**Kick-off memo: floor air register**

House builders and heating installers need a low-cost cover for the standard 4 × 10 in floor outlet, in homes with ducted heating and cooling. It is a floor air register: a walk-on face with fixed louvres, and a damper below that the occupant sets from above. It usually lies near a wall, so it has to throw air toward both ends and toward one long side.

**Targets**
- Volume: 200,000 a year. This is a cheap commodity, and cost decides close calls.
- Fit: it drops into an opening of 101.6 × 254 mm, unfastened, and lifts out without tools for duct cleaning. It covers the opening's edge by 10 to 30 mm all round.
- Height: nothing stands more than 8 mm above the floor.
- Depth: nothing reaches more than 70 mm below the floor at any damper setting, because duct boots turn sharply.
- Mass: no more than 0.9 kg.
- Foot load: 900 N through a sole, the ball of a foot or a heel, with under 1 mm of permanent set.
- Air: 150 m³/h when open, with no more than 30 Pa lost.
- Shut: gaps of no more than a tenth of the passage. A full seal is not needed.
- Control: thumb or toe, no more than 15 N, and no raw edge to cut a thumb. It withstands a 60 N push at either end of its travel.
- Holding: the damper stays at any setting with 50 Pa in the duct.
- Surroundings: air from 10 to 60 °C, condensation, wet mopping and grit.

**Making it**

We are a general sheet-metal house with cutting, bending, press work, welding, machining, painting and assembly. Suppliers nearby do moulding, die casting, turning, springs, fasteners and plating.

---

## What the foot, the thumb and the duct ask

- **Foot:** 900 N on a face pierced by slots. It spans the 101.6 mm wide opening.
- **Thumb:** 60 N at the control, against a stop at either end.
- **Duct:** 50 Pa lifts the 292 × 140 mm face with 2 N at most. The register weighs about 7.8 N, so it stays down without screws.
- **Air on a blade:** 50 Pa × 45.5 × 221 mm = 0.5 N. At a quarter of the blade's width from its axis, that is 6 N·mm a blade.

## A damper that fits under the floor

| Option | At the brief's limits | Result |
|---|---|---|
| One blade, pivoted at its middle | 46 mm swings up and down; its lower edge hangs about 104 mm below the floor | Fails 70 mm |
| Slotted slide under the louvres | Opens half the passage at most, a second throttle in series; grit lies between the sheets | Loses air, may jam |
| Two parallel blades | 45.5 mm wide each; 59 mm below the floor when open | Chosen |

The axles lie 43 mm apart, so the shut blades overlap by 2.5 mm. Their outer edges meet inward flanges on the box sides. Open, their upper edges pass 1 mm under the lowest fixed part above them.

## Getting the thumb's motion down to the blades

A wheel fixed on a blade's axle would need a 40 mm radius to reach the top of the face. It would then swing 62 mm from the middle of the box, and the wall is at 46 mm.

A separate wheel of 21.5 mm radius, pivoted 21.5 mm below the face, fits. Its crests end level with the face. At 23 mm they would stand 1.5 mm proud, where a heel could bend the wheel's seat; the smaller wheel takes 7% more force. A pin in the wheel and an ear on each blade form three equal cranks of 10 mm, joined by one tie bar. All turn together through 89°. The cranks stay about 40° or more away from the line through the blade axles, so the blades meet no dead point.

## Holding any setting without another part

A separate friction spring would do the job, but it adds a piece. The tie bar is made from spring strip instead. Its folded foot rubs on the end plate while its arms press the blades against the far plate. I estimate 20 N at the foot, to be tested. With friction of 0.2, 20 × 0.2 × 10 mm = 40 N·mm, against 12 N·mm from the air on both blades.

A tab bent from the end plate stands in a notch of the wheel and stops it both ways. The wheel can run 5° past shut, to take up play and press the blades home.

## A face that carries a person

A plastic face as stiff as 1.2 mm steel would be about 5.4 mm thick, which leaves under 6 mm between louvres. Steel it is.

The face has five crosswise louvres at each end and seven rows of two lengthwise ones in the middle, on a 12.7 mm pitch. They slope 62° at the ends and 55° in the middle. At 45° the end gaps would shrink from 7.4 to 5.9 mm. The outermost louvres stand at 80°, since at 62° one would run through the wheel.

The weak places are the two 13.5 mm strips between the banks. A sole puts about 450 N on each. As a flat 1.2 mm strip, each would see at least 450 × 92 / 8 / 3.2 mm³ = 1,600 MPa. A 2 mm face still gives nearly 600 MPa and takes the mass to about 1 kg.

So each strip gets a raised bead with an upright bearer below it, 1.5 mm thick and 16 mm deep. That brings the bearer to 80 MPa. With the ball of a foot wholly on one bearer it sees 164 MPa.

A heel finds another weak place. Middle louvres that ran the bank's whole 88 mm would take a set of about 1.7 mm. A third bead and bearer cut them to 37.5 mm, and close 15% of their slots. With the same force on a louvre, the set falls at least with the square of its length: 1.7 × (37.5 / 88)² = 0.3 mm.

## A box that lets the damper in last

The blade axles are 248 mm long and the end plates stand 242 mm apart. In a closed one-piece sleeve the blades could not go in. The box is therefore two sides and two end plates, held by folded tabs. The far plate goes on last, after painting, so no paint locks the joints.

Sides and blades are 0.6 mm. At 1.2 mm they would add 0.26 kg and miss the mass target.

## Materials and processes

At 200,000 a year, dies pay for every sheet part.

Sides and blades are too limp to tumble, and hands meet their edges when the register is lifted out. So their dies coin the edges round, at the cost of a station each. The face's die gets such a station too, for slots, louvres and rim: fingers lift the register by its slots, and the thumb rubs along the last one to reach the wheel's crests. The model shows them square, as it does the tumbled ones.

| Piece | Material | Process | What it asks of the shape |
|---|---|---|---|
| Faceplate | DC01, 1.2 mm | Progressive die, edges coined, then press; primer and powder | One thickness; louvres from their own slots |
| Box side (2) | DC01, 0.6 mm | Progressive die, edges coined; primer | One shape for both places; flat weld flange |
| End plate, far plate | DC01, 1 mm | Progressive dies; tumbled, painted | Holes and slots clear of the sill's bend |
| Bearer (3) | DC01, 1.5 mm | Blanked in one stroke; tumbled, primer | Flat outline |
| Damper blade (2) | DC01, 0.6 mm | Progressive die, edges coined; painted | One shape; ridge runs on as the axle |
| Thumbwheel | DC01, 1.2 mm | Blanked, drawn, pierced; tumbled, powder | Low rim, round scallops, room for powder in holes |
| Tie bar | Spring steel, 0.5 mm | Blanked, formed on a multi-slide; blackened | 3 mm bend radii, round neck corners |
| Link rivets (2), crank pin, wheel stud | C10C | Cold headed, zinc plated, spun over | Journals longer than what turns on them |

No catalogue parts are needed. Coil and paint are bought; the tie bar, rivets, pin and stud come made to drawing from spring and fastener suppliers.

## Order of assembly

1. Stand the bearers in the slots of both sides, add the end plate and fold the sides' tabs over it.
2. Lay the face on and spot weld it, five welds a flange.
3. Prime this frame and powder the face.
4. Rivet the crank pin in the wheel. Lead the wheel up into the last slot and set its stud.
5. Put in the tie bar with its two rivets, its upper eye over the crank pin.
6. Slide the blades in from the far end, ears onto the rivets.
7. Press the far plate on against the spring and fold the tabs.

## Check against the brief

| Target | Verdict |
|---|---|
| Air to both ends and one long side | Met: by the slopes of the three banks |
| Opening 101.6 × 254 mm | Met: 96.8 × 248 mm over plates and axles |
| Lifts out without tools | Unfastened, 7.8 N; finger grip in the 10.5 mm slots to be tested |
| Cover 10 to 30 mm | Met: 19 mm centred, 16 mm at least when pushed aside |
| 8 mm above floor | Met: 6.2 mm at the beads |
| 70 mm below floor | Met: 59 mm open, 42 mm shut |
| 0.9 kg | Met: about 0.80 kg (face 0.39, sides 0.14, blades 0.12, plates 0.08, the rest 0.07) |
| 900 N, sole or ball of foot | To be tested: estimated set 0.2 and 0.7 mm |
| 900 N, heel | Missed: the end louvres run 91.5 mm without a bearer, so a set of about 1.7 mm is to be expected there, as on middle louvres of 88 mm. They need a lengthwise bead and bearer across their middle; its seats, and its room beside the wheel, have to be worked out. On the middle louvres the estimated set is 0.3 mm, to be tested. A heel amid one bearer gives up to 900 × 92 / 4 / 64 mm³ = 320 MPa, and DC01 can yield at 140: that set has to be worked out, and a thicker bearer or stronger steel chosen if it reaches 1 mm |
| 150 m³/h, 30 Pa | To be tested: 42 l/s through about 0.0103 m² is 4.1 m/s, a velocity pressure of 10 Pa, or 12 Pa with bearers under the end louvres |
| Gaps under a tenth | Not settled: by estimate 3% of the box's 0.0223 m², or 5% if friction holds the blades' far ends 1 to 2° short. Of the 0.0103 m² open through the face that is 6.5 or 11%, so stiffer blades are needed, unless the buyer means the box's section |
| 15 N at control | Estimated 3.2 to 5.3 N in travel, to be tested. The last push onto the shut stop takes about 22.5 N, but the force climbs only once the blades press on the sills. So 15 N shuts them, with (15 − 5.3) / (22.5 − 5.3) = 56% of the full press; the gaps at that push are to be tested |
| No raw edge at the thumb | Met: the wheel's rim is turned over, and its free edge is tumbled and coated; the edges of the slot round it are coined and coated |
| 60 N at the stops | Tab: 60 × 21.5 / 12 = 108 N, 38 MPa at its root. The stud's seat in the end plate is to be tested |
| Holds at 50 Pa | To be tested: 40 against 12 N·mm |
| Damp, mopping, grit | Missed: the steel is painted or plated, except the tie bar, which is only blackened. That won't keep rust off in condensation: it needs stainless strip or a zinc-flake coat. The rest is to be tested |
| Air from 10 to 60 °C | Met: 50 K lengthens 248 mm of steel by 0.15 mm, with 6 mm of room |
| 200,000 a year | Every piece comes from dies or heading; capacity not checked |
| Cost | Not costed |

These weak spots stay open:

- A hard heel or chair leg dents the louvres, whose bars are narrow. More metal there would close the slots. The heel is the brief's load, so the table's changes must carry it; whether a chair leg counts is to be asked of the buyer.
- A heel that sinks the louvres beside the wheel can bend the wheel's seat, which is to be tested. So is the grip on crests level with the face, with thumb and toe. The bearer still to come there must hold the louvres off the wheel.
- With the ball of a foot on one bearer, the slots of the thin sides may bed in slightly. What this adds to the set has to be worked out; a thicker bearer would spread the load.
- A jammed blade can take a lasting twist above about 17 N at the wheel. It needs more strength if the buyer's 60 N push includes a jam.

Open points, not in the model that follows:

- bearers under the end louvres
- a tie bar that withstands condensation

Both hold up the release: the first answers the missed heel load, the second the damp.

design.py (build123d, millimetres) builds the pieces and their assembly, and ends with product, the parts list, where each made piece names the folder of its shop programs. Its other words: bodies: what moves as one, the first standing still; joins: how the copies of a body hold; joints: a tree, each at 0 in the pose drawn; holds_by: the pair that keeps a setting, or hand, or load; flexible: thin and springy; stops: copies that meet at the end of a range; loops: pins that close a linkage; order: each copy with the way it comes from, and how far; show: about six seconds of the product at work; stands: false if it is held, hung or bolted down; mounted: what a wall, door or bench holds; set: formed after fitting; carries: the load of its use; yearly: how many are made in a year; spec: the ratings, loads, sizes and flows of such a product.

FILE: design.py
"""Three-way steel floor register with a two-blade damper, drawn shut."""
from math import cos, radians, sin, sqrt, tan

from build123d import *


# Faceplate
FACE_L, FACE_W, FACE_CORNER = 292, 140, 9
FACE_T = 1.2
LIP_W, RIM_DROP, RIM_DRAFT, CROWN_R, FOOT_R = 2.5, 3.5, 42, 3, 2
BEAD_X, BEAD_L, BEAD_H, BEAD_R = 50.5, 88, 1.5, 4
BEADS = (-BEAD_X, 0, BEAD_X)  # each has a bearer below it
LOUVRE_PITCH, LOUVRE_W = 12.7, 10.5
END_COUNT, END_EDGE, END_L, END_SLOPE = 5, 57.5, 91.5, 62
LAST_W, LAST_SLOPE = 12.5, 80  # the outermost louvres stand steeper, clear of the wheel
MID_COUNT, MID_EDGE, MID_X, MID_L, MID_SLOPE = 7, 43, 25.25, 37.5, 55  # two louvres a row, beside the middle bead
SLOT_TAPER, MID_EASE = 1, 1  # slanted slot ends; the middle bars widen toward their ends
CLIP_L, CLIP_W = 7, 3  # each louvre takes the whole width of its slot, and its corners are clipped

# Box, of two sides and two end plates: it drops into a 4 x 10 in (101.6 x 254) duct opening
SIDE_L, BOX_W, SIDE_T, FLANGE_W, SILL_W = 242, 93.4, 0.6, 12, 6
TAB_DEPTHS, TAB_W, TAB_L, TAB_BEND = (11, 34), 8, 4, 0.2  # tabs of the sides, folded over the end plates
PLATE_W, PLATE_T, CORNER_R, SILL_RISE = 96.8, 1, 2, 10  # the end sills rise to meet the blades' ends
BOSS_D, BOSS_H, STOP_R, STOP_W, STOP_L, RELIEF = 10, 3.5, 12, 11, 9.5, 1.2
SEAT_GAP = 0.2  # the end plates stop short of the face, so that the weld flanges seat on it
FIT = 0.1  # room round a tab or tenon, and for paint

# Bearers: they cross the box under the beads, and stand in slots of its sides
BEARER_T, BEARER_DEPTH, CROWN_L = 1.5, 16, 80
TENON_DEPTHS, TENON_W, TENON_L = (7, 13), 3.5, 1.5

# Damper blades
BLADE_W, BLADE_FAR = 45.5, -113
BLADE_T, END_GAP = 0.6, 0.6
RIB_Y, RIB_W, RIB_H = 15, 1.5, 1
RIB_L = 198  # the longest embossing punch
RIDGE_W, RIDGE_TOP, WING_Z = 5, 2.1, -3.5  # the middle ridge runs on as the axle; heights from its axis
AXLE_Y, AXLE_DEPTH, AXLE_L, AXLE_BOTTOM, AXLE_HOLE = 21.5, 40, 248, -1.25, 5.9
LEAD_IN, END_PLAY, EAR_TOP = 1.5, 0.8, 11
SHUT_TILT, AXLE_RISE, SWING = 1.5, 0.2, 89  # shut, the blades lap each other and the side sills

# Thumbwheel
WHEEL_X, WHEEL_Y, WHEEL_DEPTH, WHEEL_R, RIM_W = 114.5, 22, 21.5, 21.5, 3.5  # the crests end level with the face
CREST_R, VALLEY_R, CREST_PITCH, FIRST_CREST, RIM_BEND = 3.2, 2, 24, 114, 2.4
WHEEL_T, CREST_COUNT, GRIP_MARGIN, DISC_R, NOTCH_R, WHEEL_HOLE = 1.2, 7, 10, 14.5, 10, 6.4
NOTCH_LEAD = 18  # degrees from the last crest to the middle of the stop tab
PIN_HOLE = 2.9  # like WHEEL_HOLE, it leaves room for the powder
OVERRUN = 5  # degrees past shut to the stop tab: the wheel takes up the play, and presses the blades home

# Linkage: three equal, parallel cranks on one tie bar of spring strip
CRANK_R, CRANK_ANGLE, EYE_HOLE = 10, 44, 3.2
BAR_T, BAR_W, BAR_BEND, FOOT_W = 0.5, 8, 3, 12
ROOT_R = 2  # the foot leaves the bar on a flat neck with round corners, where the spring is bent most
CAMBER_Y, CAMBER, FOOT_OPEN = 8.5, 6, 3  # degrees that each arm, and each bend of the foot, stands out when it is free
FOOT_PRESS = 0.2  # with these it is squeezed by 2.5 mm: 10 N on each blade, and 3.2 to 5.3 N at the wheel's rim
RIM_GAP = 1.5  # the wheel's rim passes the tie bar, also when the wheel tips on its stud
RIVET_D, RIVET_L, COLLAR_D, COLLAR_L, RIVET_TAIL_D, RIVET_SET_D = 3, 4, 5.5, 1, 2.5, 4
CRANK_PIN_L = 7  # it passes the tie bar, free or squeezed
STUD_D, STUD_HEAD_D, STUD_HEAD_H, STUD_TAIL_D, STUD_SET_D, SIDE_PLAY = 6, 9, 1.8, 5, 7, 0.2
SET_H, RIVET_FIT = 0.8, 0.2  # height of an upset head, and play of a tail in its hole


def polar(radius, angle):
    return Vector(radius, 0).rotate(Axis.Z, angle)


# Faceplate, sides, end plates and bearers take their heights from the top of the face.
END_X, END_TOP, WALL_Y = SIDE_L / 2, FACE_T + SEAT_GAP, BOX_W / 2 - SIDE_T  # END_X and WALL_Y: the box's inside
SILL_Y, SILL_Z = BOX_W / 2 - SILL_W, WING_Z - AXLE_DEPTH
AXLES = [(side * AXLE_Y, side * AXLE_RISE - AXLE_DEPTH) for side in (-1, 1)]
PLATE_DEPTH = AXLE_DEPTH + AXLE_RISE + AXLE_HOLE / 2 + 2 * PLATE_T  # where an end sill's bend begins
TAB_SLOTS = [(side * (WALL_Y - FIT + PLATE_T / 2), -depth) for side in (-1, 1) for depth in TAB_DEPTHS]
CROWN_TOP = BEAD_H - BEAD_R + sqrt((BEAD_R - FACE_T) ** 2 - (BEARER_T / 2) ** 2) - FIT  # a bearer reaches up into its bead
CRANK = polar(CRANK_R, CRANK_ANGLE)
BAR_X = WHEEL_X - RIM_W - RIM_GAP - BAR_T
BLADE_NEAR, FOOT_H = BAR_X - COLLAR_L, END_X - BAR_X + FOOT_PRESS
BAR_HOLES = [(y, z + AXLE_DEPTH) for y, z in (*AXLES, (WHEEL_Y, -WHEEL_DEPTH))]
WING_Y, LEG_BOTTOM = RIDGE_W / 2 + BLADE_T, WING_Z + 1.5 * BLADE_T
HUB_H, JOURNAL_L = END_X - BOSS_H - SIDE_PLAY - WHEEL_X, WHEEL_T + 2 * SIDE_PLAY
NOTCH_TO = FIRST_CREST - (CREST_COUNT - 1) * CREST_PITCH - NOTCH_LEAD
NOTCH_FROM = NOTCH_TO - OVERRUN - SWING
GRIP_TO = FIRST_CREST + GRIP_MARGIN
STOP = Pos(WHEEL_Y, -WHEEL_DEPTH) * Rot(Z=SHUT_TILT + NOTCH_TO - OVERRUN + 180) * Pos(-STOP_R, 0)
UP = (Align.CENTER, Align.CENTER, Align.MIN)
DOWN = (Align.CENTER, Align.CENTER, Align.MAX)


def k_factor(t, radius):
    """Neutral layer of a bend."""
    return 0.5 if radius > 3 * t else 0.38


def allowance(angle, t, radius=None):
    """Flat length of a bend; its inside radius is one thickness unless it is given."""
    radius = radius or t
    return radians(angle) * (radius + k_factor(t, radius) * t)


def folded(t, *points, radius=None):
    """Section of a sheet folded along a centre line."""
    with BuildSketch() as section:
        with BuildLine():
            FilletPolyline(*points, radius=(radius or t) + t / 2)
        trace(line_width=t)
    return section.sketch


def emboss(length, width, height, under):
    """A swell with walls at 45 degrees and round ends; `under` lowers it by the sheet's thickness."""
    with BuildPart() as swell:
        with BuildSketch(Plane.XY.offset(height - under)):
            if length > width:
                SlotOverall(length, width)
            else:
                Circle(width / 2)
        extrude(amount=-height, taper=-45)
    return swell.part


def louvres():
    """Each louvre's root on the face (x points across its slot), its slope, and the outlines of slot and fin."""
    rows = []
    for i in range(END_COUNT):
        width, slope = (LAST_W, LAST_SLOPE) if i == END_COUNT - 1 else (LOUVRE_W, END_SLOPE)
        root = Pos(-END_EDGE - i * LOUVRE_PITCH - width, 0)
        rows += [(Rot(Z=turn) * root, slope, *louvre_outlines(END_L, width, slope, 0)) for turn in (0, 180)]
    for i in range(MID_COUNT):
        y, outlines = MID_EDGE - i * LOUVRE_PITCH - LOUVRE_W, louvre_outlines(MID_L, LOUVRE_W, MID_SLOPE, MID_EASE if i else 0)
        rows += [(Pos(x, y) * Rot(Z=90), MID_SLOPE, *outlines) for x in (-MID_X, MID_X)]
    return rows


def louvre_outlines(length, width, slope, ease):
    end, tip = length / 2, length / 2 - SLOT_TAPER
    shared = [(allowance(slope, FACE_T), -end), (width - CLIP_W, -tip)]
    slot = [(0, -end), *shared, (width - ease, -tip), (width, CLIP_L - tip)]
    fin = [*shared, slot[-1]]
    return [half + [(x, -y) for x, y in reversed(half)] for half in (slot, fin)]


def louvre(slope, fin):
    hinge = Axis((0, 0, -2 * FACE_T), (0, 1, 0))
    bend, half_length = fin[-1]
    with BuildPart() as part:
        with BuildSketch(Plane.YZ):
            Rectangle(2 * half_length, FACE_T, align=(Align.CENTER, Align.MAX))
        revolve(axis=hinge, revolution_arc=slope)
        with BuildSketch(Plane(Pos(hinge.position) * Rot(Y=slope) * Pos(-bend, 0, 2 * FACE_T))):
            Polygon(*fin, align=None)
        extrude(amount=-FACE_T)
    return part.part


def face_form(under):
    """All that lies below the pressed face, or below a layer `under` inside it."""
    inset = LIP_W + under * tan(radians(45 - RIM_DRAFT / 2))
    lip = Plane.XY.offset(-RIM_DROP - under)
    bead_l = BEAD_L - 2 * sqrt(BEAD_H * (2 * BEAD_R - BEAD_H))
    with BuildPart() as form:
        with BuildSketch(lip):
            Rectangle(FACE_L + 20, FACE_W + 20)
        extrude(amount=-20)
        with BuildSketch(lip):
            RectangleRounded(FACE_L - 2 * inset, FACE_W - 2 * inset, FACE_CORNER - inset)
        extrude(amount=RIM_DROP, taper=RIM_DRAFT)
        fillet(form.faces().sort_by(Axis.Z)[-1].edges(), CROWN_R - under)
        fillet(form.faces().filter_by(Plane.XY).sort_by(Axis.Z)[1].inner_wires()[0].edges(), FOOT_R + under)
        for x in BEADS:
            middle = Vector(x, 0, BEAD_H - BEAD_R)
            with BuildSketch(Plane(middle, x_dir=(0, 1, 0), z_dir=(-1, 0, 0))):
                SlotCenterToCenter(bead_l, 2 * (BEAD_R - under))
                split(bisect_by=Plane.XZ)
            revolve(axis=Axis(middle, (0, 1, 0)))
        flat = form.faces().filter_by(Plane.XY).sort_by(Axis.Z)[-1]
        fillet([edge for wire in flat.inner_wires() for edge in wire.edges()], FACE_T + under)
    return form.part


def make_faceplate():
    with BuildPart() as face:
        add(face_form(0))
        add(face_form(FACE_T), mode=Mode.SUBTRACT)
        with BuildSketch():
            RectangleRounded(FACE_L, FACE_W, FACE_CORNER)
        extrude(amount=2 * RIM_DROP, both=True, mode=Mode.INTERSECT)
        with BuildSketch():
            for root, slope, slot, fin in louvres():
                with Locations(root):
                    Polygon(*slot, align=None)
        extrude(amount=-FACE_T, mode=Mode.SUBTRACT)
        add([root * louvre(slope, fin) for root, slope, slot, fin in louvres()])
    return face.part


def side_rail():
    """A side without its tabs: weld flange, wall and sill."""
    t = SIDE_T
    wall_y, top = WALL_Y + t / 2, -FACE_T - t / 2
    with BuildPart() as rail:
        with BuildSketch(Plane.YZ):
            add(folded(t, (BOX_W / 2 + FLANGE_W, top), (wall_y, top), (wall_y, SILL_Z), (SILL_Y, SILL_Z)))
        extrude(amount=END_X, both=True)
        with BuildSketch(Plane.XZ.offset(-WALL_Y)), Locations(*[(x, -depth) for x in BEADS for depth in TENON_DEPTHS]):
            Rectangle(BEARER_T + FIT, TENON_W + FIT)
        extrude(amount=-t, mode=Mode.SUBTRACT)
    return rail.part


def make_side():
    """Its tabs are drawn as folded over the end plates"""
    t = SIDE_T
    wall_y, tab_x = WALL_Y + t / 2, END_X + PLATE_T + t / 2
    with BuildPart() as side:
        with BuildSketch(*[Plane.XY.offset(-depth) for depth in TAB_DEPTHS]):
            add(folded(t, (END_X, wall_y), (tab_x, wall_y), (tab_x, WALL_Y - TAB_L), radius=TAB_BEND))
        extrude(amount=TAB_W / 2, both=True)
        mirror(about=Plane.YZ)
        add(side_rail())
    return side.part


def make_bearer():
    """A flat bar on edge, with two tenons at each end"""
    with BuildPart() as bearer:
        with BuildSketch():
            for length, top in ((CROWN_L, CROWN_TOP), (2 * WALL_Y - FIT, -END_TOP - FACE_T)):
                with Locations((0, (top - BEARER_DEPTH) / 2)):
                    RectangleRounded(length, top + BEARER_DEPTH, BEARER_T / 2)
            with Locations(*[(0, -depth) for depth in TENON_DEPTHS]):
                RectangleRounded(2 * (WALL_Y + TENON_L), TENON_W, BEARER_T / 2)
        extrude(amount=BEARER_T)
    return bearer.part


def plate_outline():
    """The wall of an end plate, with slots for the sides' tabs and holes for the axles."""
    with BuildSketch() as wall:
        with Locations((0, -(PLATE_DEPTH + END_TOP) / 2)):
            RectangleRounded(PLATE_W, PLATE_DEPTH - END_TOP, CORNER_R)
        with Locations(*TAB_SLOTS):
            Rectangle(PLATE_T, TAB_W + 2 * FIT, mode=Mode.SUBTRACT)
        with Locations(*AXLES):
            Circle(AXLE_HOLE / 2, mode=Mode.SUBTRACT)
    return wall.sketch


def sill_length(blade_end):
    """The straight part of an end sill, which reaches to the blades' ends."""
    rise = radians(SILL_RISE)
    return (END_X - PLATE_T - 2 * PLATE_T * sin(rise) - abs(blade_end) - END_GAP) / cos(rise)


def end_wall(way, blade_end):
    """A plate across the box's end, with a sill that closes the gap to the shut blades."""
    t = PLATE_T
    root = Plane((way * (END_X - t), 0, -PLATE_DEPTH), x_dir=(way, 0, 0), z_dir=(0, 0, -1))
    with BuildPart() as wall:
        extrude(Plane.YZ.offset(way * END_X) * plate_outline(), amount=way * t)
        with BuildSketch(root), Locations((1.5 * t, 0)):
            Rectangle(t, 2 * SILL_Y - END_GAP)
        revolve(axis=Axis(root.origin, (0, way, 0)), revolution_arc=90 + SILL_RISE)
        extrude(wall.faces(Select.LAST).filter_by(GeomType.PLANE).sort_by_distance((0, 0, -PLATE_DEPTH))[0], amount=sill_length(blade_end))
    return wall.part


def make_far_plate():
    """It goes on last, and presses the blades against the tie bar"""
    return end_wall(-1, BLADE_FAR)


def stop_window():
    """The opening that the stop tab is bent out of; the tab stands at the origin."""
    tab = STOP_L - 2 * PLATE_T + allowance(90, PLATE_T)
    with BuildSketch() as window:
        with Locations((1.5 * PLATE_T, 0)):
            Rectangle(tab + RELIEF, STOP_W + 2 * RELIEF, align=(Align.MAX, Align.CENTER))
    return window.sketch


def make_end_plate():
    """The drive end, with a boss for the wheel and a tab that stops it both ways"""
    t = PLATE_T
    wall = Plane.YZ.offset(END_X)
    boss = wall.location * Pos(WHEEL_Y, -WHEEL_DEPTH) * Rot(X=180)
    with BuildPart() as plate:
        add(end_wall(1, BLADE_NEAR))
        add(boss * emboss(BOSS_D, BOSS_D, BOSS_H, 0))
        add(boss * emboss(BOSS_D, BOSS_D, BOSS_H, t), mode=Mode.SUBTRACT)
        with BuildSketch(wall):
            with Locations((WHEEL_Y, -WHEEL_DEPTH)):
                Circle((STUD_TAIL_D + RIVET_FIT) / 2)
            add(STOP * stop_window())
        extrude(amount=BOSS_H + t, both=True, mode=Mode.SUBTRACT)
        with BuildSketch(Plane(wall.location * STOP * Rot(X=90))):
            add(folded(t, (1.5 * t + FIT, t / 2), (0, t / 2), (0, t - STOP_L)))
        extrude(amount=STOP_W / 2, both=True)
    return plate.part


def ear_outline():
    """The crank ear above its bend, as wide as the rear wing"""
    with BuildSketch() as ear:
        Polygon((WING_Y, LEG_BOTTOM), (BLADE_W / 2, LEG_BOTTOM), (BLADE_W / 2, 0), (2 * CRANK.X - WING_Y, EAR_TOP), (WING_Y, EAR_TOP), align=None)
        fillet(ear.vertices().sort_by(Axis.Y)[-3:], CORNER_R)
        with Locations(CRANK):
            Circle(EYE_HOLE / 2, mode=Mode.SUBTRACT)
    return ear.sketch


def make_blade():
    t = BLADE_T
    leg_y, top, ear_root = (RIDGE_W - t) / 2, RIDGE_TOP - t / 2, BLADE_NEAR - 2 * t
    crown = [(-leg_y, top), (leg_y, top)]
    rib = Pos((BLADE_FAR + BLADE_NEAR) / 2, 0, WING_Z - t / 2) * Rot(X=180)
    with BuildPart() as blade:
        with BuildSketch(Plane.YZ):
            add(folded(t, (-leg_y, AXLE_BOTTOM), *crown, (leg_y, AXLE_BOTTOM)))
        extrude(amount=AXLE_L / 2, both=True)
        chamfer(blade.edges().filter_by(Axis.Y).group_by(Axis.Z)[0], LEAD_IN)
        with BuildSketch(Plane.YZ.offset(-END_X)):  # shoulders, which the spring presses on the far plate
            add(folded(t, (-leg_y, LEG_BOTTOM), *crown, (leg_y, LEG_BOTTOM)))
        extrude(amount=SIDE_L - END_PLAY)
        for side, end in ((-1, BLADE_NEAR), (1, ear_root)):
            with BuildSketch(Plane.YZ.offset(BLADE_FAR)):
                add(folded(t, (side * leg_y, 0), (side * leg_y, WING_Z), (side * BLADE_W / 2, WING_Z)))
            extrude(amount=end - BLADE_FAR)
        corners = blade.edges().filter_by(Axis.Z).group_by(Axis.Y)
        fillet([*corners[0], corners[-1].sort_by(Axis.X)[0]], CORNER_R)
        for y in (-RIB_Y, RIB_Y):
            add(Pos(0, y) * rib * emboss(RIB_L, RIB_W, RIB_H, 0))
            add(Pos(0, y) * rib * emboss(RIB_L, RIB_W, RIB_H, t), mode=Mode.SUBTRACT)
        with BuildSketch(Plane.XZ.offset(-WING_Y)):
            add(folded(t, (ear_root - t, WING_Z), (BLADE_NEAR - t / 2, WING_Z), (BLADE_NEAR - t / 2, LEG_BOTTOM + t)))
        extrude(amount=WING_Y - BLADE_W / 2)
        extrude(Plane.YZ.offset(BLADE_NEAR - t) * ear_outline(), amount=t)
    return blade.part


def wheel_form(under):
    """A scalloped disc with a rounded edge and a raised hub: the wheel's outside, or a layer `under` inside it."""
    crest, half = WHEEL_R - CREST_R, radians(CREST_PITCH / 2)
    valley = crest * cos(half) + sqrt((CREST_R + VALLEY_R) ** 2 - (crest * sin(half)) ** 2)
    blend = polar(crest, 0) + (polar(valley, CREST_PITCH / 2) - polar(crest, 0)).normalized() * (CREST_R - under)
    before = Vector(blend.X, -blend.Y)
    with BuildPart() as form:
        with BuildSketch(Plane.XY.offset(-under)):
            with BuildLine():
                for angle in range(FIRST_CREST, FIRST_CREST + 360, CREST_PITCH):
                    start, end = before.rotate(Axis.Z, angle), blend.rotate(Axis.Z, angle)
                    ThreePointArc(start, polar(WHEEL_R - under, angle), end)
                    ThreePointArc(end, polar(valley - VALLEY_R - under, angle + CREST_PITCH / 2), start.rotate(Axis.Z, CREST_PITCH))
            make_face()
        extrude(amount=under - 2 * RIM_W)
        fillet(form.edges().group_by(Axis.Z)[-1], RIM_BEND - under)
        hub_d = BOSS_D - 2 * under * tan(radians(45 / 2))
        add(emboss(hub_d, hub_d, HUB_H, under))
    return form.part


def sector(radius, start, end):
    with BuildSketch() as wedge:
        with BuildLine():
            arc = CenterArc((0, 0), radius, start, end - start)
            Polyline(arc @ 1, (0, 0), arc @ 0)
        make_face()
    return wedge.sketch


def wheel_outline():
    """The grip's sector on a disc, with a notch whose ends meet the stop tab's edges squarely"""
    with BuildSketch() as outline:
        add(sector(WHEEL_R + RIM_W, NOTCH_TO, GRIP_TO))
        add(sector(DISC_R, GRIP_TO, NOTCH_FROM + 360))
        for angle in (NOTCH_FROM, NOTCH_TO):
            Rectangle(2 * WHEEL_R, STOP_W + FIT, rotation=angle, align=(Align.MIN, Align.CENTER), mode=Mode.SUBTRACT)
        Circle(NOTCH_R)
        fillet(outline.vertices().filter_by(lambda v: Vector(v).length < WHEEL_R), WHEEL_T / 2)
    return outline.sketch


def make_thumbwheel():
    with BuildPart() as wheel:
        add(wheel_form(0))
        add(wheel_form(WHEEL_T), mode=Mode.SUBTRACT)
        extrude(wheel_outline(), amount=RIM_W, both=True, mode=Mode.INTERSECT)
        Hole(WHEEL_HOLE / 2)
        with Locations(CRANK):
            Hole(PIN_HOLE / 2)
    return wheel.part


def bar_outline():
    """The tie bar's flat part: it joins the two ears, and reaches up to the wheel."""
    with BuildSketch() as bar:
        with BuildLine():
            Polyline((-AXLE_Y, 0), (WHEEL_Y, 0), BAR_HOLES[2])
            offset(amount=BAR_W / 2)
        make_face()
        fillet(bar.vertices().sort_by_distance((WHEEL_Y - BAR_W / 2, BAR_W / 2))[0], BAR_W / 2)
        Rectangle(FOOT_W + 2 * ROOT_R, BAR_W / 2 + ROOT_R, align=(Align.CENTER, Align.MAX))
        with Locations(*[(side * (FOOT_W / 2 + ROOT_R), -BAR_W / 2 - ROOT_R) for side in (-1, 1)]):
            Circle(ROOT_R, mode=Mode.SUBTRACT)
        with Locations(*BAR_HOLES[:2]):
            Circle((RIVET_TAIL_D + RIVET_FIT) / 2, mode=Mode.SUBTRACT)
        with Locations(BAR_HOLES[2]):
            Circle(EYE_HOLE / 2, mode=Mode.SUBTRACT)
    return bar.sketch

def make_tie_bar():
    """A leaf spring, cambered when free and flat as fitted: its foot rubs on the end plate, and its arms press the blades endwise"""
    t = BAR_T
    bottom, sole = -(BAR_W + t) / 2 - ROOT_R - BAR_BEND, FOOT_H - t / 2
    with BuildPart() as bar:
        extrude(bar_outline(), amount=t)
        with BuildSketch(Plane.YZ):
            add(folded(t, (0, t / 2), (bottom, t / 2), (bottom, sole), (BAR_W / 2, sole), radius=BAR_BEND))
        extrude(amount=FOOT_W / 2, both=True)
        fillet(bar.edges().filter_by(Axis.Z).group_by(Axis.Z)[-1].group_by(Axis.Y)[-1], CORNER_R)
    return bar.part


def collared_pin(length, sheet):
    """A pin as set in a sheet; z = 0 is the seat of its collar."""
    with BuildPart() as rivet:
        Cylinder(COLLAR_D / 2, COLLAR_L, align=DOWN)
        Cylinder(RIVET_D / 2, COLLAR_L + length, align=DOWN)
        Cylinder(RIVET_TAIL_D / 2, sheet, align=UP)
        with Locations((0, 0, sheet)):
            Cylinder(RIVET_SET_D / 2, SET_H, align=UP)
        ends = rivet.edges().filter_by(GeomType.CIRCLE).group_by(Axis.Z)
        fillet(ends[0] + ends[-1], SET_H / 2)
    return rivet.part


def make_link_rivet():
    """Set in the tie bar, it turns in a blade's ear"""
    return collared_pin(RIVET_L, BAR_T)


def make_crank_pin():
    """Set in the wheel, it drives the tie bar in the bar's own plane"""
    return collared_pin(CRANK_PIN_L, WHEEL_T)

def make_wheel_stud():
    """A shoulder rivet, as set; z = 0 is its seat on the end plate's boss"""
    with BuildPart() as stud:
        Cylinder(STUD_D / 2, JOURNAL_L, align=DOWN)
        Cylinder(STUD_TAIL_D / 2, PLATE_T, align=UP)
        with Locations((0, 0, -JOURNAL_L)):
            Cylinder(STUD_HEAD_D / 2, STUD_HEAD_H, align=DOWN)
        with Locations((0, 0, PLATE_T)):
            Cylinder(STUD_SET_D / 2, SET_H, align=UP)
        ends = stud.edges().filter_by(GeomType.CIRCLE).group_by(Axis.Z)
        fillet(ends[0] + ends[-1], SET_H / 2)
    return stud.part


# Places in the product; the end plates' sills are its lowest points.
TOP = PLATE_DEPTH + 2 * PLATE_T
PIN = polar(CRANK_R, CRANK_ANGLE + SHUT_TILT)
AXLE_Z, WHEEL_Z = TOP - AXLE_DEPTH, TOP - WHEEL_DEPTH
PINS = [(BAR_X, PIN.X + y, AXLE_Z + PIN.Y + z) for y, z in BAR_HOLES]
PIVOTS = [(0, y, TOP + z) for y, z in AXLES]


def on_end(x, y, z):
    """Stands a flat or round piece with its z along the register."""
    return Pos(x, y, z) * Location(Plane.YZ)


if __name__ == "__main__":
    side, bearer, blade, rivet = make_side(), make_bearer(), make_blade(), make_link_rivet()
    assembly = Compound(children=[
        Pos(0, 0, TOP) * make_faceplate(),  # Faceplate-1
        *[Pos(0, 0, TOP) * Rot(Z=turn) * side for turn in (180, 0)],  # Box side
        Pos(0, 0, TOP) * make_end_plate(),  # End plate-1
        Pos(0, 0, TOP) * make_far_plate(),  # Far plate-1
        *[on_end(x - BEARER_T / 2, 0, TOP) * bearer for x in BEADS],  # Bearer
        *[Pos(pivot) * Rot(X=SHUT_TILT) * blade for pivot in PIVOTS],  # Damper blade
        on_end(WHEEL_X, WHEEL_Y, WHEEL_Z) * Rot(Z=SHUT_TILT) * make_thumbwheel(),  # Thumbwheel-1
        on_end(BAR_X, PIN.X, AXLE_Z + PIN.Y) * make_tie_bar(),  # Tie bar-1
        on_end(*PINS[0]) * rivet,  # Link rivet-1
        on_end(*PINS[1]) * rivet,  # Link rivet-2
        on_end(WHEEL_X - WHEEL_T, *PINS[2][1:]) * make_crank_pin(),  # Crank pin-1
        on_end(END_X - BOSS_H, WHEEL_Y, WHEEL_Z) * make_wheel_stud(),  # Wheel stud-1
    ])

ALONG, BACK = [1, 0, 0], [-1, 0, 0]
SIDES, BEARERS = ["Box side-1", "Box side-2"], ["Bearer-1", "Bearer-2", "Bearer-3"]
RIVETS = ["Link rivet-1", "Link rivet-2"]
product = {
    "name": "Three-way floor register, 4 x 10 in",
    "yearly": 200000,
    # The welded frame is dipped in dark primer and its face is powdered tan from above; all that moves goes in afterwards.
    "pieces": {
        "Faceplate": {"folder": "faceplate", "material": "steel DC01", "finish": "#bfa982 paint"},
        "Box side": {"folder": "box_side", "material": "steel DC01", "finish": "#2c2a27 paint", "set": True},
        "End plate": {"folder": "end_plate", "material": "steel DC01", "finish": "#2c2a27 paint"},
        "Far plate": {"folder": "far_plate", "material": "steel DC01", "finish": "#2c2a27 paint"},
        "Bearer": {"folder": "bearer", "material": "steel DC01", "finish": "#2c2a27 paint"},
        "Damper blade": {"folder": "damper_blade", "material": "steel DC01", "finish": "#6b5b42 paint"},
        "Thumbwheel": {"folder": "thumbwheel", "material": "steel DC01", "finish": "#bfa982 paint"},
        "Tie bar": {"folder": "tie_bar", "material": "spring steel", "finish": "blackened steel", "flexible": True},
        "Link rivet": {"folder": "link_rivet", "material": "cold-heading steel C10C", "finish": "zinc steel", "set": True},
        "Crank pin": {"folder": "crank_pin", "material": "cold-heading steel C10C", "finish": "zinc steel", "set": True},
        "Wheel stud": {"folder": "wheel_stud", "material": "cold-heading steel C10C", "finish": "zinc steel", "set": True},
    },
    "bodies": {
        "frame": ["Faceplate-1", *SIDES, "End plate-1", "Far plate-1", *BEARERS, "Wheel stud-1"],
        "wheel": ["Thumbwheel-1", "Crank pin-1"],
        "tie bar": ["Tie bar-1", *RIVETS],
        "front blade": ["Damper blade-1"],
        "rear blade": ["Damper blade-2"],
    },
    "joins": [
        *[[name, "Faceplate-1", "weld"] for name in SIDES],  # five spot welds through each flange
        *[[name, plate, "stake"] for name in SIDES for plate in ("End plate-1", "Far plate-1")],  # folded tabs
        ["Wheel stud-1", "End plate-1", "stake"],
        ["Crank pin-1", "Thumbwheel-1", "stake"],
        *[[name, "Tie bar-1", "stake"] for name in RIVETS],
    ],
    "joints": [
        {"name": "wheel", "type": "hinge", "on": "frame", "moves": "wheel", "at": [WHEEL_X + HUB_H - WHEEL_T / 2, WHEEL_Y, WHEEL_Z], "axis": ALONG,
         "range": [0, SWING], "holds_by": ["Tie bar-1", "End plate-1"]},
        {"name": "tie bar", "type": "hinge", "on": "wheel", "moves": "tie bar", "at": PINS[2], "axis": ALONG, "range": [-SWING, 0]},
        {"name": "front blade", "type": "hinge", "on": "frame", "moves": "front blade", "at": PIVOTS[0], "axis": ALONG, "range": [0, SWING]},
        {"name": "rear blade", "type": "hinge", "on": "frame", "moves": "rear blade", "at": PIVOTS[1], "axis": ALONG, "range": [0, SWING]},
    ],
    "loops": [
        {"between": ["tie bar", "front blade"], "at": PINS[0], "axis": ALONG},
        {"between": ["tie bar", "rear blade"], "at": PINS[1], "axis": ALONG},
    ],
    "stops": [
        # Shut, the blades seat on the sills; OVERRUN later the stop tab takes the thumb's force off them.
        {"joint": "wheel", "at": 0, "between": ["Damper blade-2", "Box side-2"]},
        {"joint": "wheel", "at": SWING, "between": ["Thumbwheel-1", "End plate-1"]},
    ],
    "order": [
        {"group": "link", "steps": [
            {"put": ["Tie bar-1"]},
            {"put": RIVETS, "from": BACK, "travel": 15},
        ]},
        {"group": "crank", "steps": [
            {"put": ["Thumbwheel-1"]},
            {"put": ["Crank pin-1"], "from": BACK, "travel": 15},
        ]},
        {"put": ["Box side-1"]},
        {"put": BEARERS, "from": [0, 1, 0], "travel": 20},
        {"put": ["Box side-2"], "from": [0, 1, 0], "travel": 20},
        {"put": ["End plate-1"], "from": ALONG, "travel": 30},
        {"put": ["Faceplate-1"], "from": [0, 0, 1], "travel": 30},
        # After coating: wheel and link from below, the blades through the open far end.
        {"put": ["@crank"], "path": [[-2.4, 0, 0], [0, 0, -3.2], [-7, -6, -11], [0, 0, -50]]},
        {"put": ["Wheel stud-1"], "path": [[-15, 0, 0], [0, 0, -40]]},
        {"put": ["@link"], "path": [[-15, 0, 0], [0, 0, -50]]},
        {"put": ["Damper blade-2"], "from": BACK, "travel": 280},
        {"put": ["Damper blade-1"], "from": BACK, "travel": 280},
        {"put": ["Far plate-1"], "path": [[-10, 0, 0], [0, 0, -50]]},
    ],
    "show": [
        {"move": {"wheel": SWING}, "seconds": 2},
        {"move": {"wheel": 40}, "seconds": 1.5},
        {"move": {"wheel": SWING}, "seconds": 1},
        {"move": {"wheel": 0}, "seconds": 1.5},
    ],
    "carries": [{"on": ["Faceplate-1"], "newtons": 900}],  # the ball of a foot
    "spec": {
        "size": [FACE_L, FACE_W, None],
        "grams": 800,
        "loads": [{"joint": "wheel", "newtons": 60}],  # a thumb's full push, which the stop tab takes
        "work": [{"drive": "wheel", "by": "finger", "out": "front blade", "travel": SWING, "newtons": 6}],  # N mm, at 50 Pa
        # There is no gasket: shut, about 3% of the box's section leaks.
        "flows": [{"of": "air", "bar": 0.0005, "in": [0, 0, TOP + SILL_Z - 2], "out": [-END_EDGE - 2, 0, TOP - FACE_T],
                   "open": {"wheel": SWING}, "shut": {"wheel": 0}}],
    },
    "stands": False,
    "mounted": ["Faceplate-1"],  # its lip only lies on the floor round the duct, unfastened
}
